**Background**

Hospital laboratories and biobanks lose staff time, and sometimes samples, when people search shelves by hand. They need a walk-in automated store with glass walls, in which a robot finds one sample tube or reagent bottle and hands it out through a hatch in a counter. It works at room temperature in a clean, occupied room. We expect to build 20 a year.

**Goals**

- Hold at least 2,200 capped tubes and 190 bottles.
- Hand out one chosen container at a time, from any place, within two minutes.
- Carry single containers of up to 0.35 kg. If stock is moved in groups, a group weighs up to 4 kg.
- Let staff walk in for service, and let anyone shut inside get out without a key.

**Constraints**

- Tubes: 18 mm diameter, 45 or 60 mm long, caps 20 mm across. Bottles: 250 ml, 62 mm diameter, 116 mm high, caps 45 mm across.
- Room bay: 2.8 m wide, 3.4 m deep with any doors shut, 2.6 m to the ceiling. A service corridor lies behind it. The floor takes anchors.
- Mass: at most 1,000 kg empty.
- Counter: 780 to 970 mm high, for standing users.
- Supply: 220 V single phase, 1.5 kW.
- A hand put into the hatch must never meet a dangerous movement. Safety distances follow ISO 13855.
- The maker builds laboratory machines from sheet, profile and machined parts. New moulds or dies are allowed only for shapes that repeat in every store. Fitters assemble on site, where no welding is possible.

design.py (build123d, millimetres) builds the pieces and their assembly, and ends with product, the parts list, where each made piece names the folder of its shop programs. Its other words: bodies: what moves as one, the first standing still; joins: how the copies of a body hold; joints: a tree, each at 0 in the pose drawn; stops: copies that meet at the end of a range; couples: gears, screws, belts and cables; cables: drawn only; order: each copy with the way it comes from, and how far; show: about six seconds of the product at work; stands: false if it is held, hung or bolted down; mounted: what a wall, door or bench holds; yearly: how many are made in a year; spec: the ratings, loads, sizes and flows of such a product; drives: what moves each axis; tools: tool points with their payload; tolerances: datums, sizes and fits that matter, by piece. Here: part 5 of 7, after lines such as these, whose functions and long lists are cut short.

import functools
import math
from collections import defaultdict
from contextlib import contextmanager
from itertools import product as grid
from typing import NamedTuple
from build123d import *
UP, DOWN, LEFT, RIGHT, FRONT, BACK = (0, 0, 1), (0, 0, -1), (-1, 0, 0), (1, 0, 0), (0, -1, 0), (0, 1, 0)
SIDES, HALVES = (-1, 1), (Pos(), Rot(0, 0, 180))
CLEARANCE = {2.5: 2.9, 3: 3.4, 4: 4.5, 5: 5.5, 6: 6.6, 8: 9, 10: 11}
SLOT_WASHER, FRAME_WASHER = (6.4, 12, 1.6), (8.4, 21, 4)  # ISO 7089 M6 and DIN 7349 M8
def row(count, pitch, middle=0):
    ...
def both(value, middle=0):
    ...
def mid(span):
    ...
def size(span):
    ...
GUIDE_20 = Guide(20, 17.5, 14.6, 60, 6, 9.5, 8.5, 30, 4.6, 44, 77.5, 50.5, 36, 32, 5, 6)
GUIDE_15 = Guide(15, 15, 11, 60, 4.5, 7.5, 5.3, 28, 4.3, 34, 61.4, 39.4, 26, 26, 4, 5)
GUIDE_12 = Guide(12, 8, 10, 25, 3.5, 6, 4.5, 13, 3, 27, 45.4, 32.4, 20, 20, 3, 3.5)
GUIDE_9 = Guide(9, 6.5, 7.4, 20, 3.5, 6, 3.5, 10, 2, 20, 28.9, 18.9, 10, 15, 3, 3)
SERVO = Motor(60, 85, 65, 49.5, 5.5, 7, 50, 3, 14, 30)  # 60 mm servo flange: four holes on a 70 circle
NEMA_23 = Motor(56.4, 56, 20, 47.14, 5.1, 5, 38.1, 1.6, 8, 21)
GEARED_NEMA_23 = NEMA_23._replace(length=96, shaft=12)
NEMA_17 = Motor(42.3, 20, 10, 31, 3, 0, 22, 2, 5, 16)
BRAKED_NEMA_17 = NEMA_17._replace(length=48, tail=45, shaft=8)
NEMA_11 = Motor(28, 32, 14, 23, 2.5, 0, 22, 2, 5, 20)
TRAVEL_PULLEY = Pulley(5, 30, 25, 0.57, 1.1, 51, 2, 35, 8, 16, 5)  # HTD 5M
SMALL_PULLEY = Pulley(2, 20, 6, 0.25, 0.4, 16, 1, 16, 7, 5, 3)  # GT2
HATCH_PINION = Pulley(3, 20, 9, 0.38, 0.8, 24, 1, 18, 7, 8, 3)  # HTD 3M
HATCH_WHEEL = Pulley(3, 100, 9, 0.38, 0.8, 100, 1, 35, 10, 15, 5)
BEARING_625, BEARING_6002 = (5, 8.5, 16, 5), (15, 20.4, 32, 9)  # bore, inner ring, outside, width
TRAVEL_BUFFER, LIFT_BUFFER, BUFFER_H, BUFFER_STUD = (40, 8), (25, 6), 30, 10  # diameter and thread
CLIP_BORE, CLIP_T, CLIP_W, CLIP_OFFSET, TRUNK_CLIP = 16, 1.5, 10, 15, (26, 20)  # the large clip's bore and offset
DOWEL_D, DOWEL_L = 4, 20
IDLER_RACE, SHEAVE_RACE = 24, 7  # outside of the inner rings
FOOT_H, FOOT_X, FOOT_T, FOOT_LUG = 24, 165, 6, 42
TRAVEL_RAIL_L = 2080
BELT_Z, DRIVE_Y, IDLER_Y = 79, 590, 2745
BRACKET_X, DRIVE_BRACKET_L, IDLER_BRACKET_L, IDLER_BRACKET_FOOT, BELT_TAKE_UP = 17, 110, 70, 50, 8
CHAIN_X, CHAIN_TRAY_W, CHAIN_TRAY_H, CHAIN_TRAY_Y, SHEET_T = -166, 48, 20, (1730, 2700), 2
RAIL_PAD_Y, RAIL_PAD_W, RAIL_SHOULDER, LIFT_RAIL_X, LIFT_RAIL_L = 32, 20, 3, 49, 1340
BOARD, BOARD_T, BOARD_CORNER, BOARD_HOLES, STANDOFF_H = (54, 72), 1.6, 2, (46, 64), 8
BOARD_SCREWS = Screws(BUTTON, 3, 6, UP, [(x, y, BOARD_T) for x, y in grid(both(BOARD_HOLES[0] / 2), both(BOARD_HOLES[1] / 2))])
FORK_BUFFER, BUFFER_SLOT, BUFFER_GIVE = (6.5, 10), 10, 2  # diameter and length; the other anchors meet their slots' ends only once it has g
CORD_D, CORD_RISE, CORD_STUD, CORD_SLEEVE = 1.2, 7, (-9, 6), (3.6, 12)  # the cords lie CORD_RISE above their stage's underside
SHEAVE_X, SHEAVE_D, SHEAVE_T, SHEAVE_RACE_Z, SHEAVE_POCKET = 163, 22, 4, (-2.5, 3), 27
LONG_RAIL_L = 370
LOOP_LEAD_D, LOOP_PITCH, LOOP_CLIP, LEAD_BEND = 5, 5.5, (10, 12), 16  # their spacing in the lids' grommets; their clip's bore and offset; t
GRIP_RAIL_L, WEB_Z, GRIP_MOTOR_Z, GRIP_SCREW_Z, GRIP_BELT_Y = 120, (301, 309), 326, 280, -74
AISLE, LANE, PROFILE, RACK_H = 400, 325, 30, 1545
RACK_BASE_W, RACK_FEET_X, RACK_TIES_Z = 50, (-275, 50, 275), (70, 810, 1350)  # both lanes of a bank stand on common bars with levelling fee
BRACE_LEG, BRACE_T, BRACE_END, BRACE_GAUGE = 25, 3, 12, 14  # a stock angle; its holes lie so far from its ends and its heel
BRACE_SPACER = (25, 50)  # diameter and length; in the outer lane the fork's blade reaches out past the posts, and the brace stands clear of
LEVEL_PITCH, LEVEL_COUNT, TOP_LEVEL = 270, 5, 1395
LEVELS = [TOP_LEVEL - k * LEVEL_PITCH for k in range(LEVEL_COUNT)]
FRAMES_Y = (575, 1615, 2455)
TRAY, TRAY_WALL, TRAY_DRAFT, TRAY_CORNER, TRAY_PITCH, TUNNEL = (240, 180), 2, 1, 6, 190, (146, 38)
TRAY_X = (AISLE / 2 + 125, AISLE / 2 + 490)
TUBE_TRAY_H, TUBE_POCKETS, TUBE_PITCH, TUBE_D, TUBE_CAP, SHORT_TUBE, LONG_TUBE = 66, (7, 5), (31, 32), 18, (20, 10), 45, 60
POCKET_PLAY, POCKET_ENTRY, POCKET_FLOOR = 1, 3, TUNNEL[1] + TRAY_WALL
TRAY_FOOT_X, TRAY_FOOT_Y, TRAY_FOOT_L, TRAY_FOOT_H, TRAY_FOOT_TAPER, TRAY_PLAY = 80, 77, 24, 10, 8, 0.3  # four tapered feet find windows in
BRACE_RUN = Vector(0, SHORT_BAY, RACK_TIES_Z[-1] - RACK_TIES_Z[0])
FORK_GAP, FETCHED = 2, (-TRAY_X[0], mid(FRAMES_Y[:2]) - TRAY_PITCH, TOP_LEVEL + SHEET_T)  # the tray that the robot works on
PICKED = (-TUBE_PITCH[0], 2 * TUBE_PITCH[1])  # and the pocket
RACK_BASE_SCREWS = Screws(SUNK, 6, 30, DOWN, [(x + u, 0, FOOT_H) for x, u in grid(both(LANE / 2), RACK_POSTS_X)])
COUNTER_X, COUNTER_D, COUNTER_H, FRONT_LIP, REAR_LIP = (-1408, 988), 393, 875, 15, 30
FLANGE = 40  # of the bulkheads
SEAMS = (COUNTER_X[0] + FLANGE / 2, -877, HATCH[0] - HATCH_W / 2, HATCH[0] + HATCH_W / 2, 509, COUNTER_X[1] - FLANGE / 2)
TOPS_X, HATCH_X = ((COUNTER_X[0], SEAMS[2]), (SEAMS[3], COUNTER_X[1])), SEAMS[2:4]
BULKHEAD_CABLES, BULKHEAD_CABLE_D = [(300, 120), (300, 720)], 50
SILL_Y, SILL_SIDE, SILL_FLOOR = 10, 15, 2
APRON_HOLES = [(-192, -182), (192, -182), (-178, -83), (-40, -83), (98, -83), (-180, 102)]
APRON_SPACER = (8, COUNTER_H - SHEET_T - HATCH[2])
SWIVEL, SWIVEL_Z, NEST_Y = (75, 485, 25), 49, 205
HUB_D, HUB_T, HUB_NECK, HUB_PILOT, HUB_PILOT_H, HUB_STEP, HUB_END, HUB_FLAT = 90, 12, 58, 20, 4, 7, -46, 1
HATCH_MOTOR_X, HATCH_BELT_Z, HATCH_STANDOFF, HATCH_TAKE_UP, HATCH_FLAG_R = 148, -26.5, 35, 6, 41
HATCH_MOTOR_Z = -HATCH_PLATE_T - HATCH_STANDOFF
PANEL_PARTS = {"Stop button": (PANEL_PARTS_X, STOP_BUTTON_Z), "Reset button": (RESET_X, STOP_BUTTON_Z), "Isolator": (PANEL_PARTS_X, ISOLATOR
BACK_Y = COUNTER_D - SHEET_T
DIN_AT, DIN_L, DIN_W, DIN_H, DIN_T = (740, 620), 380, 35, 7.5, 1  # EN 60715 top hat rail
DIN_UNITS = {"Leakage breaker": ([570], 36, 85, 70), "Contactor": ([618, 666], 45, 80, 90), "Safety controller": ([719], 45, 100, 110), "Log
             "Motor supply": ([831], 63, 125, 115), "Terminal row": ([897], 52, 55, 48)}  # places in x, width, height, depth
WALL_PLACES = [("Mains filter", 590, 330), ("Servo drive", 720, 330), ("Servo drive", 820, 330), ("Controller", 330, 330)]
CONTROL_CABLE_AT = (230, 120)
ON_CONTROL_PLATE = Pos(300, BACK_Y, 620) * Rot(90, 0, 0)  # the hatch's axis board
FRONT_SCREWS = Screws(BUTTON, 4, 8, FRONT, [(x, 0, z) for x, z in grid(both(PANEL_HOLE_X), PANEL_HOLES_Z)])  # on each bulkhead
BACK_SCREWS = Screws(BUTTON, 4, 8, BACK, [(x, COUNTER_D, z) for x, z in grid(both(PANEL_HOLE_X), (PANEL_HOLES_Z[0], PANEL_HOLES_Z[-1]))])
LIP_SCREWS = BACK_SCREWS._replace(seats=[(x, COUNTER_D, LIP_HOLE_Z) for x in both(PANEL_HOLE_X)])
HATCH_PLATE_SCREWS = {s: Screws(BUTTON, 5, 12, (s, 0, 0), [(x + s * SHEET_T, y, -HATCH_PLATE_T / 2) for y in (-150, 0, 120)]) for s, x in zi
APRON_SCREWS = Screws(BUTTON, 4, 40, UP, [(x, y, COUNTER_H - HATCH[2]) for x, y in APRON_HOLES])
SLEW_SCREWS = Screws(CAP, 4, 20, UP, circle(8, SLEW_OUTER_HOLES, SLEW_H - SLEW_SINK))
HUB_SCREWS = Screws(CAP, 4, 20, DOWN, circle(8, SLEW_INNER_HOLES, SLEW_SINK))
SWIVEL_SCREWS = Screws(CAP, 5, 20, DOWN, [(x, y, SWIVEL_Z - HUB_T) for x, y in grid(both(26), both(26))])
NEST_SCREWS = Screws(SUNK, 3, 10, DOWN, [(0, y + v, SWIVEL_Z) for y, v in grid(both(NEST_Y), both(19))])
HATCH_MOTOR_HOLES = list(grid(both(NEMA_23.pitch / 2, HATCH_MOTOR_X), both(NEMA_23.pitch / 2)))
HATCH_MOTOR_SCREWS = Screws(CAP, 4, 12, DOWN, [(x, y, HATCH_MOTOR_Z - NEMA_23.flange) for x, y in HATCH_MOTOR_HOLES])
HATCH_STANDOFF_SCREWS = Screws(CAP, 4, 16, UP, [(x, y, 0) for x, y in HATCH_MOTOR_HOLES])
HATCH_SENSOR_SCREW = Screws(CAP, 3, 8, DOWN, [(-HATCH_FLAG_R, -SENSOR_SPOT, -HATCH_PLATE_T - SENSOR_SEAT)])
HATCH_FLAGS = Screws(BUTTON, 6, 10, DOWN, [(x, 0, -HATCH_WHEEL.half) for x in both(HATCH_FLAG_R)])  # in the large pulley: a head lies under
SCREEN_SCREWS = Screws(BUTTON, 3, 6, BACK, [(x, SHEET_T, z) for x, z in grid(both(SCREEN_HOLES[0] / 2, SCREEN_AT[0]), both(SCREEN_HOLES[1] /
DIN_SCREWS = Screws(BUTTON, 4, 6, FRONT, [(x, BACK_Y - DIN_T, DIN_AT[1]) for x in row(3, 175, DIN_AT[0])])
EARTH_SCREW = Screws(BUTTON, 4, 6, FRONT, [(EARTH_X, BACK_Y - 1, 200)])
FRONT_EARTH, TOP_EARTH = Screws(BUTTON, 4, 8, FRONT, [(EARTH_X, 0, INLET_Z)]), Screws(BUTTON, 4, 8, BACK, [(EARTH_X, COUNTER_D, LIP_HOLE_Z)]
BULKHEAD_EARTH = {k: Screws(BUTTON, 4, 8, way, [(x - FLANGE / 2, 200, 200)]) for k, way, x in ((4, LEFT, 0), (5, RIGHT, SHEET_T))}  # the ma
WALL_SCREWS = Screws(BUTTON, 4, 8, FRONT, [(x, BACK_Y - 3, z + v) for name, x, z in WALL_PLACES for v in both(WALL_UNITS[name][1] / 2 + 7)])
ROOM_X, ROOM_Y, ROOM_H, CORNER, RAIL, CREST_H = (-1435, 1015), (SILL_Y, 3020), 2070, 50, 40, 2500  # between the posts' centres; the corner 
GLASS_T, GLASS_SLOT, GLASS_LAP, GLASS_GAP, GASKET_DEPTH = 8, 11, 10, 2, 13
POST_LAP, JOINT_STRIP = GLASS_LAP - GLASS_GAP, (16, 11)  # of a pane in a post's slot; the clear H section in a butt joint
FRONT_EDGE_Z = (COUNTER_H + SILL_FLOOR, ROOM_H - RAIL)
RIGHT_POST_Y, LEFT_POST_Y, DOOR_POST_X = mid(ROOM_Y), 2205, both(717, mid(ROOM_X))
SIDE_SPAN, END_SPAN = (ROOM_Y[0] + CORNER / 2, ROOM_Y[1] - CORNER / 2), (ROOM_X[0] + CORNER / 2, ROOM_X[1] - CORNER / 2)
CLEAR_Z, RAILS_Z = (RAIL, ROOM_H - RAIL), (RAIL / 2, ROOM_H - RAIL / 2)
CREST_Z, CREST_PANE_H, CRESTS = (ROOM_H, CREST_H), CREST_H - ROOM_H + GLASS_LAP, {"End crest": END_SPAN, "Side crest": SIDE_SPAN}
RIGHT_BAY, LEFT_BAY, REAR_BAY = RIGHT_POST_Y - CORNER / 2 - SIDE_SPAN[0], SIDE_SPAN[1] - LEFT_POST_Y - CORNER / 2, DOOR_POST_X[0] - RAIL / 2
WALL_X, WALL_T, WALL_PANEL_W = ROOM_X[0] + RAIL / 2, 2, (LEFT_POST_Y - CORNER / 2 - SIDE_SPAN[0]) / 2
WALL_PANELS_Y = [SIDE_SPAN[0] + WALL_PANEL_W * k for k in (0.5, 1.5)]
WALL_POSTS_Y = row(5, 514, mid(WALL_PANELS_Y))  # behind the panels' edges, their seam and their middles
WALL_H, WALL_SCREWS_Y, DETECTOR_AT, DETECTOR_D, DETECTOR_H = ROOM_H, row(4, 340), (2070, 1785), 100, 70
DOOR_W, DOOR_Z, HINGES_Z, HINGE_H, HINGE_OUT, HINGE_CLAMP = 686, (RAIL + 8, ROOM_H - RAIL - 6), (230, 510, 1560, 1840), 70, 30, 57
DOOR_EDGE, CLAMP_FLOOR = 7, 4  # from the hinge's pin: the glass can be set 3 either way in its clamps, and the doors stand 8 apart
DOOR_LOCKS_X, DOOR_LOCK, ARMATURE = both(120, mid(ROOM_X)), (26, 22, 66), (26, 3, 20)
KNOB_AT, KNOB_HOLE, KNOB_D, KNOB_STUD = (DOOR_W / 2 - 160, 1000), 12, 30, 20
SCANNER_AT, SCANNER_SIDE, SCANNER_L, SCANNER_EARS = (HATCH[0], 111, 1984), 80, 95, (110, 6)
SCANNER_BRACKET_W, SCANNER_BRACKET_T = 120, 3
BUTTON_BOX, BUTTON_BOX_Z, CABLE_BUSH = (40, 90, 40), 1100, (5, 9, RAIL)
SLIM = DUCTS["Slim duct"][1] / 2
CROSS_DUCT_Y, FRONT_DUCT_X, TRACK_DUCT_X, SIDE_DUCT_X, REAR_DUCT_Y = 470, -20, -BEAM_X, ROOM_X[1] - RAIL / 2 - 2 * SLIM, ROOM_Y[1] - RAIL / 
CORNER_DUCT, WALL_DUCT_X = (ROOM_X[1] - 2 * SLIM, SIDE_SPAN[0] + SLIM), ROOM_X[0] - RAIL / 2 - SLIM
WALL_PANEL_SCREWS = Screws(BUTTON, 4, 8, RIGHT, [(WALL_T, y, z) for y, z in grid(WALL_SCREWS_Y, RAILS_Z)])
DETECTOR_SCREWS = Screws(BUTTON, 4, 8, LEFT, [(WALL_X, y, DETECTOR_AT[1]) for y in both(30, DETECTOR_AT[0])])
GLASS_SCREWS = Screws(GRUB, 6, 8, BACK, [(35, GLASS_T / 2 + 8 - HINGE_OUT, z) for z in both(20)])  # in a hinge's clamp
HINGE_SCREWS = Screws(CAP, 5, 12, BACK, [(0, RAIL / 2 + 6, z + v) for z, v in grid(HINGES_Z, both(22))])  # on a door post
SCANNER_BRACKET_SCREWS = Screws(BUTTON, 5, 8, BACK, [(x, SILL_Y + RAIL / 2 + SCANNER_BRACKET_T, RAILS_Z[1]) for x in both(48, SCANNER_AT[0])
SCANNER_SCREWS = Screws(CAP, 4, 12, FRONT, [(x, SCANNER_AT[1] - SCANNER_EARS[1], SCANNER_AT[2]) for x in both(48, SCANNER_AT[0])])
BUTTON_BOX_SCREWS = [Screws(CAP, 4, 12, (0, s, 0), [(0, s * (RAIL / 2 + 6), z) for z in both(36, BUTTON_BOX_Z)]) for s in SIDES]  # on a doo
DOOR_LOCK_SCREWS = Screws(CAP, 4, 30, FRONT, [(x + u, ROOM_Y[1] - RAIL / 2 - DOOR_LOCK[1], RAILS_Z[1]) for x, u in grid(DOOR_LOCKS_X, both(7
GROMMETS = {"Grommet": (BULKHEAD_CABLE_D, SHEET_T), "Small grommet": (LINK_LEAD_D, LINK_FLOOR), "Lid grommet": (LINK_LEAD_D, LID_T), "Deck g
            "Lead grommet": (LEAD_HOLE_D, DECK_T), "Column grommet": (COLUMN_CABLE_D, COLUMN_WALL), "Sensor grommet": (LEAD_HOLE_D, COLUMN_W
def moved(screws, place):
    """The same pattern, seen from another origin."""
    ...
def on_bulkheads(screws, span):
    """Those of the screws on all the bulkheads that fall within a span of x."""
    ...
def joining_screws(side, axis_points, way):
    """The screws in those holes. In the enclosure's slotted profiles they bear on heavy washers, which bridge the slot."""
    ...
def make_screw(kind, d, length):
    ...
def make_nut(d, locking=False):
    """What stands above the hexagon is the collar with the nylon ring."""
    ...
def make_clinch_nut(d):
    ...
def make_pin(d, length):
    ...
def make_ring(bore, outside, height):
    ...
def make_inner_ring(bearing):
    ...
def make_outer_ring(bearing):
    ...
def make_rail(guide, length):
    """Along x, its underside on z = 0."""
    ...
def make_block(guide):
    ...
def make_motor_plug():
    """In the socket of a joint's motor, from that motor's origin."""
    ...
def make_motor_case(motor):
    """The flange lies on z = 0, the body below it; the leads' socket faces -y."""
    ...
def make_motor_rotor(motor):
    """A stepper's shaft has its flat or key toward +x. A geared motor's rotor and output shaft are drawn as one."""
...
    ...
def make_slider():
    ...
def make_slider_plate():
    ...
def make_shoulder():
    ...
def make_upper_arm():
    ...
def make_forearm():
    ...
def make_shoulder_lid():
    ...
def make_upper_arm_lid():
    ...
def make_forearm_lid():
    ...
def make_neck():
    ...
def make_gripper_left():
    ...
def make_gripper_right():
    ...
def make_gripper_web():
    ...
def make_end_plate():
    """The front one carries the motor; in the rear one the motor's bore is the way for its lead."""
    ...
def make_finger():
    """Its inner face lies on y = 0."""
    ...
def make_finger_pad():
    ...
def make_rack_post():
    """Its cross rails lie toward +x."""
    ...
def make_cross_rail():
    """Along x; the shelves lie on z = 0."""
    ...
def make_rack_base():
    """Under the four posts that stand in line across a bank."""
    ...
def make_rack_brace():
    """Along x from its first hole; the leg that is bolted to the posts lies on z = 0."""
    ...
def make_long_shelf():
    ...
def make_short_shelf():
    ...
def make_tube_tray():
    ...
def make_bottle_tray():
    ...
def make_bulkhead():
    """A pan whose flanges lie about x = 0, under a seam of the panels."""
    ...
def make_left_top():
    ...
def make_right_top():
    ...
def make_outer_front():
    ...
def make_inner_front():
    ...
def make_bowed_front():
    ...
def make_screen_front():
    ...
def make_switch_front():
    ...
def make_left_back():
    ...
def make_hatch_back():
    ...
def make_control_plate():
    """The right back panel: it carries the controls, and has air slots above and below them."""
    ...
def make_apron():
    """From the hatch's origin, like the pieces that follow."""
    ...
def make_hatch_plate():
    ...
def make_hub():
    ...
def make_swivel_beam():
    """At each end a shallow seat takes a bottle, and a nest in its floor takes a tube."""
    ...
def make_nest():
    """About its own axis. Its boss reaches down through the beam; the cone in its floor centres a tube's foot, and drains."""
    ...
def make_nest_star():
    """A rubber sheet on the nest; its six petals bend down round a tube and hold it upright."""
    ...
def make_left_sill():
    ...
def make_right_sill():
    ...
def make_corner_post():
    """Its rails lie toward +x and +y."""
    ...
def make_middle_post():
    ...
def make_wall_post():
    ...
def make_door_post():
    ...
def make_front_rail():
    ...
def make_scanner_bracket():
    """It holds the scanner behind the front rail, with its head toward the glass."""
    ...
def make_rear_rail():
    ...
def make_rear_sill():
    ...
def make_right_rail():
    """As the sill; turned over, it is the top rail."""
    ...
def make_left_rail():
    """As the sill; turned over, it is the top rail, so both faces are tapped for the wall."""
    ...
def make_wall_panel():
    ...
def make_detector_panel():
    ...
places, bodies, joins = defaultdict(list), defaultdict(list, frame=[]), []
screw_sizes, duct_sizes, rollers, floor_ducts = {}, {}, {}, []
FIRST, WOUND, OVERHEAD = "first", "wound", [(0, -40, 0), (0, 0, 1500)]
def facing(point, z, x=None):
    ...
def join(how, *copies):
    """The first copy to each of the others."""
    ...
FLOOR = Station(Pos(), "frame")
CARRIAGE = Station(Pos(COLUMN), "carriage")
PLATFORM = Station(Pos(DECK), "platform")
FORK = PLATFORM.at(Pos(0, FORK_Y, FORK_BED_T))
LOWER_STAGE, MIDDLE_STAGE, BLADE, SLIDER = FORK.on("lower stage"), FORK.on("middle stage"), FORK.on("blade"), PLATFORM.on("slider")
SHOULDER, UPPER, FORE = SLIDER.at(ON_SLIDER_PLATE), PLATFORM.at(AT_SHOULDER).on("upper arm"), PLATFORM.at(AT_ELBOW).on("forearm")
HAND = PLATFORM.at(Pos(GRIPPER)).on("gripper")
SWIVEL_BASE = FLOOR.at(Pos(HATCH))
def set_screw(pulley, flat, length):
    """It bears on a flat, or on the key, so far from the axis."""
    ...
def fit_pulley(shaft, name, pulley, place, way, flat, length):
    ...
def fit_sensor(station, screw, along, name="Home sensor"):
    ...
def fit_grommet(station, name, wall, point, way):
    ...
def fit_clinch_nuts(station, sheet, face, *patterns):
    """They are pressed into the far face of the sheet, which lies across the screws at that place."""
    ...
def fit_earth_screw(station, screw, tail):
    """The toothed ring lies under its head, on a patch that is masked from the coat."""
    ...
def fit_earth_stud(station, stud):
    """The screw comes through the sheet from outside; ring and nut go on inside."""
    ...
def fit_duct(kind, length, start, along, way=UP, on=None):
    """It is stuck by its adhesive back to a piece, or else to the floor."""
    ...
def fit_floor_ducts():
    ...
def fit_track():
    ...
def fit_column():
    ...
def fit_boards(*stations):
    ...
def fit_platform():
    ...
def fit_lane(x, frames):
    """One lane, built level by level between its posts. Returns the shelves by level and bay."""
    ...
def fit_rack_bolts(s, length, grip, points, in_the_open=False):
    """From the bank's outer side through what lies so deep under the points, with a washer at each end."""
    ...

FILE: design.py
def fit_bank(s, frames):
    """Two lanes on common bars. Each bar is levelled to the track by its feet, which are then anchored. Returns the shelves of each lane."""
    middle, outside = s * (AISLE / 2 + LANE), s * (AISLE / 2 + 2 * LANE)
    bars, feet = [FLOOR.at(Pos(middle, y, 0)) for y in frames], list(grid([middle + x for x in RACK_FEET_X], frames))
    low, stand_off = Vector(outside, frames[-2], RACK_TIES_Z[0]), BRACE_SPACER[1]
    ends = (low, low + BRACE_RUN)
    with FLOOR.aside(f"bank at {middle:g}", UP):
        FLOOR.put("Rack base", FIRST, *[bar.origin for bar in bars])
        lanes = [fit_lane(middle + s * x, frames) for x in both(LANE / 2)]
        for bar in bars:
            bar.screw(RACK_BASE_SCREWS)
        fit_rack_bolts(s, 75, 2 * PROFILE, [(middle + s * PROFILE, y, z) for y, z in grid(frames, RACK_TIES_Z)])
        FLOOR.put("Brace spacer", (s, 0, 0), *[facing(end, (s, 0, 0)) for end in ends])
        FLOOR.put("Rack brace", (s, 0, 0), facing(low + (s * stand_off, 0, 0), (s, 0, 0), BRACE_RUN))
        fit_rack_bolts(s, 100, PROFILE + stand_off + BRACE_T, [end + (s * (stand_off + BRACE_T), 0, 0) for end in ends], in_the_open=True)
        FLOOR.put("Levelling foot", DOWN, *[Pos(x, y, FOOT_H) * Rot(0, 0, -90) for x, y in feet], travel=30)
    for x in RACK_FEET_X:
        FLOOR.put("Floor anchor", [(0, 0, 100), (s * (LANE + 100) - x, 0, 0), (0, 0, RACK_H)], *[Pos(middle + x, y - FOOT_LUG) for y in frames])
    return lanes


def fit_trays(x, shelves):
    """They are slid in from the aisle. Tubes stand on the left, the short ones on top; bottles stand on the right."""
    trays, stock = [], []
    for (level, bay), shelf in shelves.items():
        for y in row(size(bay) // TRAY_PITCH, TRAY_PITCH, mid(bay)):
            fetched = (x, y, level + SHEET_T) == FETCHED
            spot = FLOOR.at(Pos(x, y, level + SHEET_T)).on("tray" if fetched else "frame")
            trays += spot.copies("Tube tray" if x < 0 else "Bottle tray")
            if x > 0:
                held = spot.copies("Bottles") + spot.copies("Bottle caps")
            else:
                held = spot.copies("Short tubes less one" if fetched else "Short tubes" if level == TOP_LEVEL else "Long tubes")
            stock += held + (spot.on("tube").copies("Tube", Pos(*PICKED, POCKET_FLOOR)) if fetched else [])
            join("rests", held[0], trays[-1])
            if not fetched:
                join("rests", trays[-1], shelf)
    for load, clear in ((trays, TRAY_FOOT_H + 5), (stock, TUBE_TRAY_H - POCKET_FLOOR + 5)):
        FLOOR.step(load, [(0, 0, clear), (-x, 0, 0), (0, 0, RACK_H)])


def fit_racks():
    """The fork serves both lanes on all five levels. To reach an outer tray, it first sets the inner one down on a free place of the lowest level."""
    for s, frames in zip(SIDES, (FRAMES_Y, FRAMES_Y[1:])):
        lanes = fit_bank(s, frames)
        for lane in (1, 0):
            fit_trays(s * TRAY_X[lane], {key: shelf for key, shelf in lanes[lane].items() if key[0] != LEVELS[-1] or (s, lane) == (1, 1)})


def fit_controls():
    plate, = FLOOR.put("Control plate", FIRST)
    fit_clinch_nuts(FLOOR, plate, COUNTER_D, DIN_SCREWS, WALL_SCREWS, EARTH_SCREW, moved(BOARD_SCREWS, ON_CONTROL_PLATE))
    fit_grommet(FLOOR, "Grommet", plate, (CONTROL_CABLE_AT[0], BACK_Y, CONTROL_CABLE_AT[1]), FRONT)
    rail = FLOOR.put("DIN rail", FRONT, Pos(DIN_AT[0], BACK_Y, DIN_AT[1]))
    FLOOR.screw(DIN_SCREWS)
    for name, (along, *_) in DIN_UNITS.items():
        for unit in FLOOR.put(name, RIGHT, *[Pos(x, BACK_Y, DIN_AT[1]) for x in along], travel=DIN_L):
            join("clamp", unit, *rail)
    for name, x, z in WALL_PLACES:
        FLOOR.put(name, FRONT, Pos(x, BACK_Y, z))
    FLOOR.screw(WALL_SCREWS)
    fit_earth_screw(FLOOR, EARTH_SCREW, DOWN)
    fit_boards(FLOOR.at(ON_CONTROL_PLATE))


def fit_hatch_drive():
    base = SWIVEL_BASE
    base.put("Hatch plate", FIRST)
    base.put_unit("Slewing ring", "Slewing ring inner", "swivel", UP)
    base.screw(SLEW_SCREWS)
    fit_sensor(base, HATCH_SENSOR_SCREW, BACK)
    with base.aside("hatch motor", DOWN):
        base.put_unit("Stepper", "Stepper rotor", "hatch rotor", FIRST, Pos(HATCH_MOTOR_X, 0, HATCH_MOTOR_Z) * Rot(0, 0, 180))
        fit_pulley(base.on("hatch rotor"), "Hatch pinion", HATCH_PINION, facing((HATCH_MOTOR_X, 0, HATCH_BELT_Z), DOWN, LEFT), UP, NEMA_23.shaft / 2 - 0.5, 5)
        base.put("Motor standoff", UP, *[Pos(x, y, HATCH_MOTOR_Z) for x, y in HATCH_MOTOR_HOLES])
        base.screw(HATCH_MOTOR_SCREWS)
    base.screw(HATCH_STANDOFF_SCREWS)


def fit_swivel():
    swivel = SWIVEL_BASE.on("swivel")
    with swivel.aside("swivel", UP, 100):
        swivel.put("Swivel beam", FIRST)
        for y in both(NEST_Y):
            join("glue", *swivel.put("Nest", UP, Pos(0, y, 0)), *swivel.put("Nest star", UP, Pos(0, y, 0)))
        swivel.screw(NEST_SCREWS)
        swivel.put("Hub", DOWN)
        swivel.screw(SWIVEL_SCREWS)
    swivel.screw(HUB_SCREWS)
    wheel = swivel.at(facing((0, 0, HATCH_BELT_Z), DOWN, RIGHT))
    with swivel.aside("hatch wheel", DOWN):
        wheel.put("Hatch wheel", FIRST)
        wheel.screw(HATCH_FLAGS)
    wheel.screw(set_screw(HATCH_WHEEL, HATCH_WHEEL.bore / 2 - HUB_FLAT, 10))
    SWIVEL_BASE.put("Hatch belt", WOUND, Pos(0, 0, HATCH_BELT_Z))


def fit_bulkhead(k, way):
    seam = FLOOR.at(Pos(SEAMS[k], 0, 0))
    with seam.aside(f"bulkhead {k + 1}", way, 40):
        pan, = seam.put("Bulkhead", FIRST)
        fit_clinch_nuts(seam, pan, 2 * SHEET_T, FRONT_SCREWS)
        fit_clinch_nuts(seam, pan, BACK_Y - SHEET_T, BACK_SCREWS, LIP_SCREWS)
        for hole, passed in zip(BULKHEAD_CABLES, (range(5), (3, 4))):  # where cables pass
            if k in passed:
                fit_grommet(seam, "Grommet", pan, (SHEET_T - FLANGE / 2, *hole), RIGHT)
        if k in BULKHEAD_EARTH:
            fit_earth_stud(seam, BULKHEAD_EARTH[k])


def fit_counter():
    for k in range(3):
        fit_bulkhead(k, UP)
    with SWIVEL_BASE.aside("hatch drive", RIGHT):
        fit_hatch_drive()
    for k in range(3, len(SEAMS)):
        fit_bulkhead(k, RIGHT)
    SWIVEL_BASE.screw(*HATCH_PLATE_SCREWS.values())
    for name in ("Left top", "Right top"):
        FLOOR.put(name, UP)
    FLOOR.screw(*[on_bulkheads(LIP_SCREWS, span) for span in TOPS_X])
    fit_earth_stud(FLOOR, TOP_EARTH)
    SWIVEL_BASE.put("Apron spacer", UP, *[Pos(x, y, 0) for x, y in APRON_HOLES])
    SWIVEL_BASE.put("Apron", UP)
    SWIVEL_BASE.screw(APRON_SCREWS)
    fit_swivel()
    with FLOOR.aside("controls", BACK, 200):
        fit_controls()
    for name in ("Left back", "Hatch back"):
        FLOOR.put(name, BACK)
    FLOOR.screw(on_bulkheads(BACK_SCREWS, COUNTER_X))
    with FLOOR.aside("screen front", FRONT):
        FLOOR.put("Screen front", FIRST)
        FLOOR.put("Touch screen", FRONT)
        FLOOR.screw(SCREEN_SCREWS)
    with FLOOR.aside("switch front", FRONT):
        FLOOR.put("Switch front", FIRST)
        for name, (x, z) in PANEL_PARTS.items():
            FLOOR.put(name, FRONT, facing((x, 0, z), FRONT, RIGHT))
            FLOOR.put("Panel nut", BACK, facing((x, SHEET_T, z), BACK, RIGHT))
        fit_earth_stud(FLOOR, FRONT_EARTH)
    for name in ("Outer front", "Inner front", "Bowed front"):
        FLOOR.put(name, FRONT)
    FLOOR.screw(on_bulkheads(FRONT_SCREWS, COUNTER_X))


def pane_width(bay, count):
    return (bay + 2 * POST_LAP - (count - 1) * GLASS_GAP) / count


def fit_frame_washers(station, side, axis_points, way, along):
    """They are slid along a chamber of the profile, from its end to the holes of the joining screws."""
    station.put("Frame washer", along, *[facing(seat, way) for seat in joining_screws(side, axis_points, way).seats], travel=CREST_H)


def upright_gasket(face, s, span):
    """In the slot of the post whose face lies at that x, on the left (s = -1) or right of the glass."""
    return facing((face + s * GASKET_DEPTH, 0, mid(span)), (-s, 0, 0), UP)


def fit_crest(wall, name, rail, way):
    """A pane in the upper slot of a top rail, between the corner posts. It keeps people from reaching over the wall."""
    span = CRESTS[name]
    gasket = wall.put(name + " gasket", UP, Pos(mid(span), 0, ROOM_H - GASKET_DEPTH))
    with wall.aside(f"crest on {rail.lower()}", way):
        pane = wall.put(name, FIRST, Pos(mid(span), 0, ROOM_H - GLASS_LAP))
        for face, s in zip(span, SIDES):
            join("glue", *pane, *wall.put("Crest post gasket", (s, 0, 0), upright_gasket(face, s, CREST_Z)))
    join("glue", *gasket, rail, *pane)


def fit_wall(wall, name, sill, top, top_turn, posts, bays, count):
    """A glazed wall along x, built flat and then stood up. Each pane is bonded with glazing silicone, on all four edges below the top rail and on three above it: into the gaskets, or into the strip that joins it to the next."""
    along = [x for xs in posts.values() for x in xs]
    foot = wall.put(sill, FIRST, Pos(0, 0, RAILS_Z[0]))
    fit_frame_washers(wall, RAIL, [(x, 0, RAILS_Z[0]) for x in along], UP, RIGHT)
    for post, xs in posts.items():
        wall.put(post, UP, *[Pos(x, 0, 0) for x in xs])
    wall.screw(joining_screws(RAIL, [(x, 0, RAILS_Z[0]) for x in along], UP))
    for bay in bays:
        lower = wall.put(name + " gasket", UP, Pos(mid(bay), 0, CLEAR_Z[0] - GASKET_DEPTH))
        sides = wall.put("Post gasket", UP, *[upright_gasket(face, s, CLEAR_Z) for face, s in zip(bay, SIDES)], travel=ROOM_H)
        panes = wall.put(name + " pane", UP, *[Pos(x, 0, CLEAR_Z[0] - GLASS_LAP) for x in row(count, pane_width(size(bay), count) + GLASS_GAP, mid(bay))], travel=ROOM_H)
        if count > 1:
            join("glue", *wall.put("Joint strip", UP, Pos(mid(bay), 0, 0), travel=ROOM_H), *panes)
        upper = wall.put(name + " gasket", UP, Pos(mid(bay), 0, CLEAR_Z[1] + GASKET_DEPTH) * Rot(180, 0, 0))
        join("glue", *lower, *foot, *panes)
        join("glue", *upper, *panes)
        for k in (0, -1):
            join("glue", sides[k], panes[k])
    with wall.aside(name.lower() + " top rail", UP):
        rail, = wall.put(top, FIRST, Pos(0, 0, RAILS_Z[1]) * Rot(top_turn, 0, 0))
        fit_frame_washers(wall, RAIL, [(x, 0, RAILS_Z[1]) for x in along], DOWN, RIGHT)
    wall.screw(joining_screws(RAIL, [(x, 0, RAILS_Z[1]) for x in along], DOWN))
    fit_crest(wall, "End crest" if name == "Rear" else "Side crest", rail, UP)


def corner(k):
    """The corners count from the front left one to the right and on round the room. Returns its station, and the rails' ends by their way; the front has no sill."""
    x, y = ((0, 0), (1, 0), (1, 1), (0, 1))[k]
    post = FLOOR.at(Pos(ROOM_X[x], ROOM_Y[y], 0) * Rot(0, 0, 90 * k))
    return post, {way: [(0, 0, z) for z in RAILS_Z[y == 0 and post.way(way)[1] == 0:]] for way in (RIGHT, BACK)}


def screw_corner(k, side):
    """To the rails of the side wall, or else to those of the front or rear."""
    post, rails = corner(k)
    way = (RIGHT, BACK)[(k + side) % 2]
    post.screw(joining_screws(CORNER, rails[way], way))


def fit_corner(k):
    """The post is pushed onto the end of its side wall."""
    post, rails = corner(k)
    with post.aside(f"corner {k + 1}", (FRONT, LEFT)[k % 2]):
        post.put("Corner post", FIRST)
        for way, ends in rails.items():
            fit_frame_washers(post, CORNER, ends, way, UP)
    screw_corner(k, side=True)


def hinge_pin(s):
    return FLOOR.at(Pos(DOOR_POST_X[s > 0] - s * RAIL / 2, ROOM_Y[1] + HINGE_OUT, 0))


def side_wall(x):
    return FLOOR.at(Pos(x, 0, 0) * Rot(0, 0, 90))


def fit_left_wall():
    """The panels are screwed to both rails, and bonded to the posts behind them from top to bottom."""
    with FLOOR.aside("left wall", UP):
        fit_wall(side_wall(ROOM_X[0]), "Left", "Left rail", "Left rail", 180, {"Wall post": WALL_POSTS_Y, "Middle post": [LEFT_POST_Y]}, [(SIDE_SPAN[1] - LEFT_BAY, SIDE_SPAN[1])], 1)
    join("glue", *FLOOR.put("Wall panel", RIGHT, Pos(WALL_X, WALL_PANELS_Y[0], 0)), "Wall post-1", "Wall post-2", "Wall post-3")
    fit_grommet(FLOOR, "Wall grommet", "Wall panel-1", (WALL_X + WALL_T, *BULKHEAD_CABLES[0]), RIGHT)
    with FLOOR.aside("detector panel", RIGHT):
        join("glue", *FLOOR.put("Detector panel", FIRST, Pos(WALL_X, WALL_PANELS_Y[1], 0)), "Wall post-3", "Wall post-4", "Wall post-5")
        seat = facing((WALL_X + WALL_T, *DETECTOR_AT), RIGHT, BACK)
        FLOOR.step(FLOOR.copies("Detector", seat) + FLOOR.copies("Detector lens", seat * Pos(0, 0, DETECTOR_H)), RIGHT)
        FLOOR.screw(DETECTOR_SCREWS)
    FLOOR.screw(*[moved(WALL_PANEL_SCREWS, Pos(WALL_X, y, 0)) for y in WALL_PANELS_Y])

def fit_frame():
    """From left to right: each wall, and the front pane, is pushed into the slots of the posts that stand already."""
    push = (2 * GASKET_DEPTH, 0, 0)
    for k in (0, 3):
        fit_corner(k)
    with FLOOR.aside("rear wall", [push, (0, 300, 0)]):
        fit_wall(FLOOR.at(Pos(0, ROOM_Y[1], 0)), "Rear", "Rear sill", "Rear rail", 0, {"Door post": DOOR_POST_X}, [(END_SPAN[0], END_SPAN[0] + REAR_BAY), (END_SPAN[1] - REAR_BAY, END_SPAN[1])], 1)
        face = REAR_DUCT_Y + SLIM
        fit_duct("Slim duct", 420, (DOOR_POST_X[1] + 25, face, SLIM + 2), RIGHT, FRONT, "Rear sill-1")
        fit_duct("Slim duct", 950, (DOOR_POST_X[1], face, 60), UP, FRONT, "Door post-2")
        fit_duct("Slim duct", 850, (DOOR_POST_X[1], face, 1170), UP, FRONT, "Door post-2")
        fit_duct("Slim duct", 500, (DOOR_POST_X[1] - 25, face, RAILS_Z[1]), LEFT, FRONT, "Rear rail-1")
    screw_corner(3, side=False)
    for side, span in zip(("Left", "Right"), TOPS_X):
        sill = FLOOR.put(side + " sill", UP)
        join("glue", *sill, side + " top-1")
        join("glue", *FLOOR.put(side + " sill gasket", UP, Pos(mid(span), SILL_Y, FRONT_EDGE_Z[0])), *sill)
    with FLOOR.aside("front pane", [push, (0, 0, ROOM_H)]):
        pane = FLOOR.put("Front pane", FIRST)
        for face, s in zip(END_SPAN, SIDES):
            join("glue", *pane, *FLOOR.put("Front post gasket", (s, 0, 0), Pos(0, SILL_Y, 0) * upright_gasket(face, s, FRONT_EDGE_Z)))
    FLOOR.put("Front gasket", UP, Pos(mid(END_SPAN), SILL_Y, CLEAR_Z[1] + GASKET_DEPTH) * Rot(180, 0, 0))
    join("glue", *pane, "Left sill gasket-1", "Right sill gasket-1", "Front gasket-1")
    with FLOOR.aside("front rail", UP):
        FLOOR.put("Front rail", FIRST, Pos(0, SILL_Y, RAILS_Z[1]))
        fit_duct("Slim duct", 950, (15, SILL_Y + RAIL / 2, RAILS_Z[1]), RIGHT, BACK, "Front rail-1")
        with FLOOR.aside("hatch scanner", BACK):
            fit_clinch_nuts(FLOOR, *FLOOR.put("Scanner bracket", FIRST), SCANNER_AT[1] + SCANNER_BRACKET_T, SCANNER_SCREWS)
            FLOOR.put("Hatch scanner", FRONT, facing(SCANNER_AT, FRONT, RIGHT))
            FLOOR.screw(SCANNER_SCREWS)
        FLOOR.screw(SCANNER_BRACKET_SCREWS)
    screw_corner(0, side=False)
    fit_crest(FLOOR.at(Pos(0, SILL_Y, 0)), "End crest", "Front rail-1", [push, (0, 0, ROOM_H)])
    with FLOOR.aside("right wall", RIGHT):
        fit_wall(side_wall(ROOM_X[1]), "Right", "Right rail", "Right rail", 180, {"Middle post": [RIGHT_POST_Y]}, [(SIDE_SPAN[0], SIDE_SPAN[0] + RIGHT_BAY), (SIDE_SPAN[1] - RIGHT_BAY, SIDE_SPAN[1])], 2)
        for k in (1, 2):
            fit_corner(k)
        fit_duct("Slim duct", 1250, (CORNER_DUCT[0], SIDE_SPAN[0], 750), UP, BACK, "Corner post-3")
    for k in (1, 2):
        screw_corner(k, side=False)
    fit_duct("Slim duct", 1750, (WALL_DUCT_X + SLIM, 345, RAILS_Z[0]), BACK, LEFT, "Left rail-1")
    fit_duct("Slim duct", 1700, (WALL_DUCT_X + SLIM, WALL_POSTS_Y[-1], 55), UP, LEFT, "Wall post-5")


def fit_enclosure():
    fit_frame()
    FLOOR.put("Door lock", FRONT, *[Pos(x, ROOM_Y[1] - RAIL / 2, RAILS_Z[1]) for x in DOOR_LOCKS_X])
    FLOOR.screw(DOOR_LOCK_SCREWS)
    post = FLOOR.at(Pos(DOOR_POST_X[1], ROOM_Y[1], 0))
    join("press", "Door post-2", *post.put("Cable bush", BACK, facing((0, -RAIL / 2, BUTTON_BOX_Z), BACK)))
    for s, name, screws in zip(SIDES, ("Stop box", "Reset box"), BUTTON_BOX_SCREWS):
        post.put(name, screws.way, facing((0, s * RAIL / 2, BUTTON_BOX_Z), screws.way, RIGHT))
        post.screw(screws, brought=[(0, s * BUTTON_BOX[2], 0), (BUTTON_BOX[0], 0, 0), OVERHEAD[1]])
    for s, x, lock, body in zip(SIDES, DOOR_POST_X, DOOR_LOCKS_X, ("left door", "right door")):
        pin = hinge_pin(s)
        leaf = pin.on(body).at(Pos(-s * (DOOR_EDGE + DOOR_W / 2), -HINGE_OUT, DOOR_Z[0]))
        with pin.aside(body, BACK):
            glass = leaf.put("Door", FIRST, Rot(0, 0, 90 + 90 * s))
            join("glue", *glass, *FLOOR.on(body).put("Door armature", FRONT, Pos(lock, ROOM_Y[1] - GLASS_T / 2, DOOR_Z[1])))
            for name, v in (("Outer knob", 1), ("Inner knob", -1)):
                leaf.put(name, (0, v, 0), facing((-s * KNOB_AT[0], v * GLASS_T / 2, KNOB_AT[1]), (0, v, 0)))
            hinges = [Pos(0, 0, z) * Rot(0, 90 + 90 * s, 0) for z in HINGES_Z]
            pin.put_unit("Hinge leaf", "Hinge clamp", body, (s, 0, 0), *hinges)
            pin.on(body).screw(*[moved(GLASS_SCREWS, hinge) for hinge in hinges])
        FLOOR.screw(moved(HINGE_SCREWS, Pos(x, ROOM_Y[1], 0)))


fit_left_wall()
fit_counter()
fit_floor_ducts()
fit_track()
fit_racks()
fit_column()
fit_platform()
fit_enclosure()


def copies(name, piece):
    return [place * piece for place in places[name]]


def screws(name):
    return copies(name, make_screw(*screw_sizes[name]))


def ducts(name):
    return copies(name, make_duct(*duct_sizes[name]))


if __name__ == "__main__":
    assembly = Compound(children=[
        *copies("Left rail", make_left_rail()),  # Left rail
        *copies("Frame washer", make_ring(*FRAME_WASHER)),  # Frame washer
        *copies("Middle post", make_middle_post()),  # Middle post
        *copies("Wall post", make_wall_post()),  # Wall post
        *copies("Post gasket", make_gasket(size(CLEAR_Z))),  # Post gasket
        *copies("Left gasket", make_gasket(LEFT_BAY)),  # Left gasket
        *copies("Left pane", make_pane(pane_width(LEFT_BAY, 1))),  # Left pane
        *copies("Wall panel", make_wall_panel()),  # Wall panel
        *copies("Wall grommet", make_grommet(*GROMMETS["Wall grommet"])),  # Wall grommet
        *copies("Detector panel", make_detector_panel()),  # Detector panel
        *copies("Detector", make_detector()),  # Detector
        *copies("Detector lens", make_detector_lens()),  # Detector lens
        *copies("Bulkhead", make_bulkhead()),  # Bulkhead
        *copies("Clinch nut M4", make_clinch_nut(4)),  # Clinch nut M4
        *copies("Grommet", make_grommet(*GROMMETS["Grommet"])),  # Grommet
        *copies("Hatch plate", make_hatch_plate()),  # Hatch plate
        *copies("Slewing ring", make_slew_ring(inner=False)),  # Slewing ring
        *copies("Slewing ring inner", make_slew_ring(inner=True)),  # Slewing ring inner
        *copies("Home sensor", make_sensor()),  # Home sensor
        *copies("Stepper", make_motor_case(NEMA_23)),  # Stepper
        *copies("Stepper rotor", make_motor_rotor(NEMA_23)),  # Stepper rotor
        *copies("Hatch pinion", make_pulley(HATCH_PINION)),  # Hatch pinion
        *copies("Motor standoff", make_standoff(4, 7, HATCH_STANDOFF, 0)),  # Motor standoff
        *copies("Earth terminal", make_ring_terminal()),  # Earth terminal
        *copies("Earth nut", make_nut(4)),  # Earth nut
        *copies("Left top", make_left_top()),  # Left top
        *copies("Right top", make_right_top()),  # Right top
        *copies("Apron spacer", make_ring(CLEARANCE[4], *APRON_SPACER)),  # Apron spacer
        *copies("Apron", make_apron()),  # Apron
        *copies("Swivel beam", make_swivel_beam()),  # Swivel beam
        *copies("Nest", make_nest()),  # Nest
        *copies("Nest star", make_nest_star()),  # Nest star
        *copies("Hub", make_hub()),  # Hub
        *copies("Hatch wheel", make_pulley(HATCH_WHEEL)),  # Hatch wheel
        *copies("Hatch belt", make_belt(HATCH_WHEEL, HATCH_PINION, HATCH_MOTOR_X)),  # Hatch belt
        *copies("Control plate", make_control_plate()),  # Control plate
        *copies("Clinch nut M3", make_clinch_nut(3)),  # Clinch nut M3
        *copies("DIN rail", make_din_rail()),  # DIN rail
        *copies("Leakage breaker", make_din_unit("Leakage breaker")),  # Leakage breaker
        *copies("Contactor", make_din_unit("Contactor")),  # Contactor
        *copies("Safety controller", make_din_unit("Safety controller")),  # Safety controller
        *copies("Logic supply", make_din_unit("Logic supply")),  # Logic supply
        *copies("Motor supply", make_din_unit("Motor supply")),  # Motor supply
        *copies("Terminal row", make_din_unit("Terminal row")),  # Terminal row
        *copies("Mains filter", make_wall_unit("Mains filter")),  # Mains filter
        *copies("Servo drive", make_wall_unit("Servo drive")),  # Servo drive
        *copies("Controller", make_wall_unit("Controller")),  # Controller
        *copies("Board standoff", make_standoff(3, 5.5, STANDOFF_H, 6)),  # Board standoff
        *copies("Axis board", make_axis_board()),  # Axis board
        *copies("Left back", make_left_back()),  # Left back
        *copies("Hatch back", make_hatch_back()),  # Hatch back
        *copies("Screen front", make_screen_front()),  # Screen front
        *copies("Touch screen", make_touch_screen()),  # Touch screen
        *copies("Switch front", make_switch_front()),  # Switch front
        *copies("Stop button", make_stop_button()),  # Stop button
        *copies("Reset button", make_reset_button()),  # Reset button
        *copies("Panel nut", make_panel_nut()),  # Panel nut
        *copies("Isolator", make_isolator()),  # Isolator
        *copies("Mains inlet", make_mains_inlet()),  # Mains inlet
        *copies("Outer front", make_outer_front()),  # Outer front
        *copies("Inner front", make_inner_front()),  # Inner front
        *copies("Bowed front", make_bowed_front()),  # Bowed front
        *copies("Drive base", make_drive_base()),  # Drive base
        *copies("Sleeper", make_sleeper()),  # Sleeper
        *copies("Switch strip", make_switch_strip()),  # Switch strip
        *copies("Zone switch", make_zone_switch()),  # Zone switch
        *copies("Idler base", make_idler_base()),  # Idler base
        *copies("Levelling foot", make_levelling_foot()),  # Levelling foot
        *copies("Floor anchor", make_floor_anchor()),  # Floor anchor
        *copies("Jack block", make_jack_block()),  # Jack block
        *copies("Track beam", make_track_beam()),  # Track beam
        *copies("Rail pad", make_rail_pad()),  # Rail pad
        *copies("Travel rail", make_rail(GUIDE_20, TRAVEL_RAIL_L)),  # Travel rail
        *copies("Travel block", make_block(GUIDE_20)),  # Travel block
        *copies("Drive bracket", make_drive_bracket()),  # Drive bracket
        *copies("Reducer", make_reducer_housing()),  # Reducer
        *copies("Reducer output", make_reducer_output()),  # Reducer output
        *copies("Reducer input", make_reducer_input()),  # Reducer input
        *copies("Travel pulley", make_pulley(TRAVEL_PULLEY)),  # Travel pulley
        *copies("Travel servo", make_motor_case(SERVO)),  # Travel servo
        *copies("Travel rotor", make_motor_rotor(SERVO)),  # Travel rotor
        *copies("Idler bracket", make_idler_bracket()),  # Idler bracket
        *copies("Idler nut", make_nut(10, locking=True)),  # Idler nut
        *copies("Slot washer", make_ring(*SLOT_WASHER)),  # Slot washer
        *copies("Idler race", make_race(10, IDLER_RACE, -BRACKET_X, BRACKET_X)),  # Idler race
        *copies("Idler wheel", make_idler_wheel(TRAVEL_PULLEY, IDLER_RACE)),  # Idler wheel
        *copies("Stop bracket", make_stop_bracket()),  # Stop bracket
        *copies("Travel buffer", make_buffer(*TRAVEL_BUFFER)),  # Travel buffer
        *copies("Limit sensor", make_sensor()),  # Limit sensor
        *copies("Chain tray", make_chain_tray()),  # Chain tray
        *copies("Chain end", make_chain_end()),  # Chain end
        *copies("Travel belt", make_belt(TRAVEL_PULLEY, TRAVEL_PULLEY, IDLER_Y - DRIVE_Y)),  # Travel belt
        *copies("Rack base", make_rack_base()),  # Rack base
        *copies("Brace spacer", make_ring(CLEARANCE[6], *BRACE_SPACER)),  # Brace spacer
        *copies("Rack brace", make_rack_brace()),  # Rack brace
        *copies("Rack nut", make_nut(6, locking=True)),  # Rack nut
        *copies("Rack post", make_rack_post()),  # Rack post
        *copies("Cross rail", make_cross_rail()),  # Cross rail
        *copies("Long shelf", make_long_shelf()),  # Long shelf
        *copies("Short shelf", make_short_shelf()),  # Short shelf
        *copies("Post cap", make_post_cap()),  # Post cap
        *copies("Tube tray", make_tube_tray()),  # Tube tray
        *copies("Long tubes", make_tubes(LONG_TUBE)),  # Long tubes
        *copies("Short tubes less one", make_tubes(SHORT_TUBE, empty=PICKED)),  # Short tubes less one
        *copies("Tube", make_tube(SHORT_TUBE)),  # Tube
        *copies("Short tubes", make_tubes(SHORT_TUBE)),  # Short tubes
        *copies("Bottle tray", make_bottle_tray()),  # Bottle tray
        *copies("Bottles", make_bottles()),  # Bottles
        *copies("Bottle caps", make_bottle_caps()),  # Bottle caps
        *copies("Column", make_column()),  # Column
        *copies("Column grommet", make_grommet(*GROMMETS["Column grommet"])),  # Column grommet
        *copies("Sensor grommet", make_grommet(*GROMMETS["Sensor grommet"])),  # Sensor grommet
        *copies("Lift rail", make_rail(GUIDE_15, LIFT_RAIL_L)),  # Lift rail
        *copies("Ball screw", make_ball_screw()),  # Ball screw
        *copies("Ball nut", make_ball_nut()),  # Ball nut
        *copies("Nut bracket", make_nut_bracket()),  # Nut bracket
        *copies("Bearing cap", make_bearing_cap()),  # Bearing cap
        *copies("Thrust bearing", make_outer_ring(BEARING_6002)),  # Thrust bearing
        *copies("Thrust bearing inner", make_inner_ring(BEARING_6002)),  # Thrust bearing inner
        *copies("Lock nut", make_lock_nut()),  # Lock nut
        *copies("Thrust plate", make_thrust_plate()),  # Thrust plate
        *copies("Coupling", make_coupling()),  # Coupling
        *copies("Motor plate", make_motor_plate()),  # Motor plate
        *copies("Lift servo", make_motor_case(SERVO)),  # Lift servo
        *copies("Lift rotor", make_motor_rotor(SERVO)),  # Lift rotor
        *copies("Saddle", make_saddle()),  # Saddle
        *copies("Lift block", make_block(GUIDE_15)),  # Lift block
        *copies("Lift buffer", make_buffer(*LIFT_BUFFER)),  # Lift buffer
        *copies("Dowel", make_pin(DOWEL_D, DOWEL_L)),  # Dowel
        *copies("Foot plate", make_foot_plate()),  # Foot plate
        *copies("Foot bearing", make_outer_ring(BEARING_6002)),  # Foot bearing
        *copies("Foot bearing inner", make_inner_ring(BEARING_6002)),  # Foot bearing inner
        *copies("Circlip", make_circlip()),  # Circlip
        *copies("Column cap", make_column_cap()),  # Column cap
        *copies("Column cover", make_column_cover()),  # Column cover
        *copies("Trough", make_trough()),  # Trough
        *copies("Gusset", make_gusset()),  # Gusset
        *copies("Carriage plate", make_carriage_plate()),  # Carriage plate
        *copies("Striker", make_striker()),  # Striker
        *copies("Belt plate", make_belt_plate()),  # Belt plate
        *copies("Chain arm", make_chain_arm()),  # Chain arm
        *copies("Back plate", make_back_plate()),  # Back plate
        *copies("Cheek", make_cheek()),  # Cheek
        *copies("Deck", make_deck()),  # Deck
        *copies("Deck grommet", make_grommet(*GROMMETS["Deck grommet"])),  # Deck grommet
        *copies("Lead grommet", make_grommet(*GROMMETS["Lead grommet"])),  # Lead grommet
        *copies("Gear plate", make_gear_plate()),  # Gear plate
        *copies("Fork motor", make_motor_case(GEARED_NEMA_23)),  # Fork motor
        *copies("Fork rotor", make_motor_rotor(GEARED_NEMA_23)),  # Fork rotor
        *copies("Pinion", make_pinion()),  # Pinion
        *copies("Idler gear", make_idler_gear()),  # Idler gear
        *copies("Shoulder screw", make_shoulder_screw()),  # Shoulder screw
        *copies("Front beam", make_front_beam()),  # Front beam
        *copies("Stroke motor", make_motor_case(BRAKED_NEMA_17)),  # Stroke motor
        *copies("Lead screw", make_lead_screw()),  # Lead screw
        *copies("Tray sensor", make_tray_sensor()),  # Tray sensor
        *copies("Camera foot", make_camera_foot()),  # Camera foot
        *copies("Camera post", make_camera_post()),  # Camera post
        *copies("Front cover", make_front_cover()),  # Front cover
        *copies("Code reader", make_code_reader()),  # Code reader
        *copies("Fork bed", make_fork_bed()),  # Fork bed
        *copies("Bed anchor", make_bed_anchor()),  # Bed anchor
        *copies("Cord stud", make_cord_stud()),  # Cord stud
        *copies("Cord nut", make_nut(3, locking=True)),  # Cord nut
        *copies("Lower stage", make_lower_stage()),  # Lower stage
        *copies("Stage anchor", make_stage_anchor()),  # Stage anchor
        *copies("Middle stage", make_middle_stage()),  # Middle stage
        *copies("Stage guide", make_stage_guide()),  # Stage guide
        *copies("Roller stud", make_roller_stud()),  # Roller stud
        *copies("Roller", make_roller()),  # Roller
        *copies("Side screw", make_side_screw()),  # Side screw
        *copies("Fork buffer", make_ring(CORD_SLEEVE[0], *FORK_BUFFER)),  # Fork buffer
        *copies("Magnet", make_magnet()),  # Magnet
        *copies("Centre sensor", make_sensor()),  # Centre sensor
        *copies("Fork rack", make_fork_rack()),  # Fork rack
        *copies("Sheave race", make_race(3, SHEAVE_RACE, *SHEAVE_RACE_Z)),  # Sheave race
        *copies("Sheave", make_sheave()),  # Sheave
        *copies("Fork guide", make_fork_guide()),  # Fork guide
        *copies("Blade", make_blade()),  # Blade
        *copies("Blade anchor", make_blade_anchor()),  # Blade anchor
        *copies("Tray pin", make_tray_pin()),  # Tray pin
        *copies("Blade gib", make_blade_gib()),  # Blade gib
        *copies("Hood", make_hood()),  # Hood
        *copies("Receiving rack", make_receiving_rack()),  # Receiving rack
        *copies("Camera bracket", make_camera_bracket()),  # Camera bracket
        *copies("Camera", make_camera()),  # Camera
        *copies("Lens", make_lens()),  # Lens
        *copies("Picker post", make_picker_post()),  # Picker post
        *copies("Long rail", make_rail(GUIDE_12, LONG_RAIL_L)),  # Long rail
        *copies("Cable clip", make_cable_clip(CLIP_BORE, CLIP_OFFSET)),  # Cable clip
        *copies("Trunk clip", make_cable_clip(*TRUNK_CLIP)),  # Trunk clip
        *copies("Post block", make_post_block()),  # Post block
        *copies("Slider", make_slider()),  # Slider
        *copies("Small block", make_block(GUIDE_12)),  # Small block
        *copies("Lead nut", make_lead_nut()),  # Lead nut
        *copies("Post head", make_post_head()),  # Post head
        *copies("Small bearing", make_outer_ring(BEARING_625)),  # Small bearing
        *copies("Small bearing inner", make_inner_ring(BEARING_625)),  # Small bearing inner
        *copies("Post cover", make_post_cover()),  # Post cover
        *copies("Slider plate", make_slider_plate()),  # Slider plate
        *copies("Shoulder", make_shoulder()),  # Shoulder
        *copies("Shoulder lid", make_shoulder_lid()),  # Shoulder lid
        *copies("Upper arm", make_upper_arm()),  # Upper arm
        *copies("Upper arm lid", make_upper_arm_lid()),  # Upper arm lid
        *copies("Forearm", make_forearm()),  # Forearm
        *copies("Forearm lid", make_forearm_lid()),  # Forearm lid
        *copies("Joint motor", make_motor_case(NEMA_17)),  # Joint motor
        *copies("Joint rotor", make_motor_rotor(NEMA_17)),  # Joint rotor
        *copies("Motor plug", make_motor_plug()),  # Motor plug
        *copies("Joint gear", make_gear_housing()),  # Joint gear
        *copies("Gear output", make_gear_output()),  # Gear output
        *copies("Wave generator", make_wave_generator()),  # Wave generator
        *copies("Small grommet", make_grommet(*GROMMETS["Small grommet"])),  # Small grommet
        *copies("Lid grommet", make_lid_grommet()),  # Lid grommet
        *copies("Loop clip", make_cable_clip(*LOOP_CLIP)),  # Loop clip
        *copies("Small pulley", make_pulley(SMALL_PULLEY)),  # Small pulley
        *copies("Neck", make_neck()),  # Neck
        *copies("Gripper web", make_gripper_web()),  # Gripper web
        *copies("Grip rail", make_rail(GUIDE_9, GRIP_RAIL_L)),  # Grip rail
        *copies("Grip block", make_block(GUIDE_9)),  # Grip block
        *copies("Grip screw", make_grip_screw()),  # Grip screw
        *copies("Finger", make_finger()),  # Finger
        *copies("Grip nut", make_grip_nut()),  # Grip nut
        *copies("Finger pad", make_finger_pad()),  # Finger pad
        *copies("End plate", make_end_plate()),  # End plate
        *copies("Grip motor", make_motor_case(NEMA_11)),  # Grip motor
        *copies("Grip rotor", make_motor_rotor(NEMA_11)),  # Grip rotor
        *copies("Grip belt", make_belt(SMALL_PULLEY, SMALL_PULLEY, GRIP_MOTOR_Z - GRIP_SCREW_Z)),  # Grip belt
        *copies("Gripper left", make_gripper_left()),  # Gripper left
        *copies("Gripper right", make_gripper_right()),  # Gripper right
        *copies("Right rail", make_right_rail()),  # Right rail
        *copies("Right gasket", make_gasket(RIGHT_BAY)),  # Right gasket
        *copies("Right pane", make_pane(pane_width(RIGHT_BAY, 2))),  # Right pane
        *copies("Joint strip", make_joint_strip()),  # Joint strip
        *copies("Rear sill", make_rear_sill()),  # Rear sill
        *copies("Door post", make_door_post()),  # Door post
        *copies("Rear gasket", make_gasket(REAR_BAY)),  # Rear gasket
        *copies("Rear pane", make_pane(pane_width(REAR_BAY, 1))),  # Rear pane
        *copies("Rear rail", make_rear_rail()),  # Rear rail
        *copies("Left sill", make_left_sill()),  # Left sill
        *copies("Left sill gasket", make_gasket(size(TOPS_X[0]))),  # Left sill gasket

        *copies("Right sill", make_right_sill()),  # Right sill
        *copies("Right sill gasket", make_gasket(size(TOPS_X[1]))),  # Right sill gasket
        *copies("Front pane", make_front_pane()),  # Front pane
        *copies("Front gasket", make_gasket(size(END_SPAN))),  # Front gasket
        *copies("Front post gasket", make_gasket(size(FRONT_EDGE_Z))),  # Front post gasket
        *copies("Front rail", make_front_rail()),  # Front rail
        *copies("Corner post", make_corner_post()),  # Corner post
        *copies("End crest", make_pane(pane_width(size(END_SPAN), 1), CREST_PANE_H)),  # End crest
        *copies("End crest gasket", make_gasket(size(END_SPAN))),  # End crest gasket
        *copies("Side crest", make_pane(pane_width(size(SIDE_SPAN), 1), CREST_PANE_H)),  # Side crest
        *copies("Side crest gasket", make_gasket(size(SIDE_SPAN))),  # Side crest gasket
        *copies("Crest post gasket", make_gasket(size(CREST_Z))),  # Crest post gasket
        *copies("Door lock", make_door_lock()),  # Door lock
        *copies("Scanner bracket", make_scanner_bracket()),  # Scanner bracket
        *copies("Hatch scanner", make_hatch_scanner()),  # Hatch scanner
        *copies("Cable bush", make_ring(*CABLE_BUSH)),  # Cable bush
        *copies("Stop box", make_stop_box()),  # Stop box
        *copies("Reset box", make_reset_box()),  # Reset box
        *copies("Door", make_door()),  # Door
        *copies("Door armature", make_door_armature()),  # Door armature
        *copies("Outer knob", make_door_knob(outer=True)),  # Outer knob
        *copies("Inner knob", make_door_knob(outer=False)),  # Inner knob
        *copies("Hinge leaf", make_hinge_leaf()),  # Hinge leaf
        *copies("Hinge clamp", make_hinge_clamp()),  # Hinge clamp
        *ducts("Floor duct 120"),  # Floor duct 120
        *ducts("Floor duct 260"),  # Floor duct 260
        *ducts("Floor duct 900"),  # Floor duct 900
        *ducts("Slim duct 420"),  # Slim duct 420
        *ducts("Slim duct 500"),  # Slim duct 500
        *ducts("Slim duct 650"),  # Slim duct 650
        *ducts("Slim duct 850"),  # Slim duct 850
        *ducts("Slim duct 950"),  # Slim duct 950
        *ducts("Slim duct 1250"),  # Slim duct 1250
        *ducts("Slim duct 1700"),  # Slim duct 1700
        *ducts("Slim duct 1750"),  # Slim duct 1750
        *ducts("Slim duct 2450"),  # Slim duct 2450
        *screws("Button screw M2.5x8"),  # Button screw M2.5x8
        *screws("Button screw M3x6"),  # Button screw M3x6
        *screws("Button screw M3x10"),  # Button screw M3x10
        *screws("Button screw M3x20"),  # Button screw M3x20
        *screws("Button screw M4x6"),  # Button screw M4x6
        *screws("Button screw M4x8"),  # Button screw M4x8
        *screws("Button screw M4x10"),  # Button screw M4x10
        *screws("Button screw M4x12"),  # Button screw M4x12
        *screws("Button screw M4x40"),  # Button screw M4x40
        *screws("Button screw M5x6"),  # Button screw M5x6
        *screws("Button screw M5x8"),  # Button screw M5x8
        *screws("Button screw M5x12"),  # Button screw M5x12
        *screws("Button screw M5x16"),  # Button screw M5x16
        *screws("Button screw M6x10"),  # Button screw M6x10
        *screws("Button screw M6x20"),  # Button screw M6x20
        *screws("Button screw M8x25"),  # Button screw M8x25
        *screws("Cap screw M2.5x12"),  # Cap screw M2.5x12
        *screws("Cap screw M3x8"),  # Cap screw M3x8
        *screws("Cap screw M3x10"),  # Cap screw M3x10
        *screws("Cap screw M3x12"),  # Cap screw M3x12
        *screws("Cap screw M3x16"),  # Cap screw M3x16
        *screws("Cap screw M3x20"),  # Cap screw M3x20
        *screws("Cap screw M4x12"),  # Cap screw M4x12
        *screws("Cap screw M4x16"),  # Cap screw M4x16
        *screws("Cap screw M4x20"),  # Cap screw M4x20
        *screws("Cap screw M4x25"),  # Cap screw M4x25
        *screws("Cap screw M4x30"),  # Cap screw M4x30
        *screws("Cap screw M5x12"),  # Cap screw M5x12
        *screws("Cap screw M5x16"),  # Cap screw M5x16
        *screws("Cap screw M5x18"),  # Cap screw M5x18
        *screws("Cap screw M5x20"),  # Cap screw M5x20
        *screws("Cap screw M5x35"),  # Cap screw M5x35
        *screws("Cap screw M6x8"),  # Cap screw M6x8
        *screws("Cap screw M6x16"),  # Cap screw M6x16
        *screws("Cap screw M6x20"),  # Cap screw M6x20
        *screws("Cap screw M6x75"),  # Cap screw M6x75
        *screws("Cap screw M6x100"),  # Cap screw M6x100
        *screws("Cap screw M10x70"),  # Cap screw M10x70
        *screws("Countersunk screw M3x6"),  # Countersunk screw M3x6
        *screws("Countersunk screw M3x8"),  # Countersunk screw M3x8
        *screws("Countersunk screw M3x10"),  # Countersunk screw M3x10
        *screws("Countersunk screw M3x12"),  # Countersunk screw M3x12
        *screws("Countersunk screw M3x16"),  # Countersunk screw M3x16
        *screws("Countersunk screw M3x25"),  # Countersunk screw M3x25
        *screws("Countersunk screw M4x16"),  # Countersunk screw M4x16
        *screws("Countersunk screw M5x16"),  # Countersunk screw M5x16
        *screws("Countersunk screw M5x20"),  # Countersunk screw M5x20
        *screws("Countersunk screw M5x25"),  # Countersunk screw M5x25
        *screws("Countersunk screw M6x25"),  # Countersunk screw M6x25
        *screws("Countersunk screw M6x30"),  # Countersunk screw M6x30
        *screws("Set screw M3x4"),  # Set screw M3x4
        *screws("Set screw M3x5"),  # Set screw M3x5
        *screws("Set screw M5x6"),  # Set screw M5x6
        *screws("Set screw M5x10"),  # Set screw M5x10
        *screws("Set screw M6x8"),  # Set screw M6x8
        *screws("Set screw M6x35"),  # Set screw M6x35
    ])


# ================================================================ the product
ALU, ALU_SHEET, ALU_PROFILE = "aluminium 6061-T6", "aluminium 5052-H32", "aluminium 6063-T6"
STEEL, STEEL_SHEET, STAINLESS, ACETAL = "mild steel S235", "steel DC01", "stainless steel 304", "acetal (POM)"
BRIGHT, ORANGE, BLACK, RACK_GREY, FRAME_GREY = "aluminium", "#e8642c paint", "#17181a paint", "#6d7078 paint", "#393c45 paint"
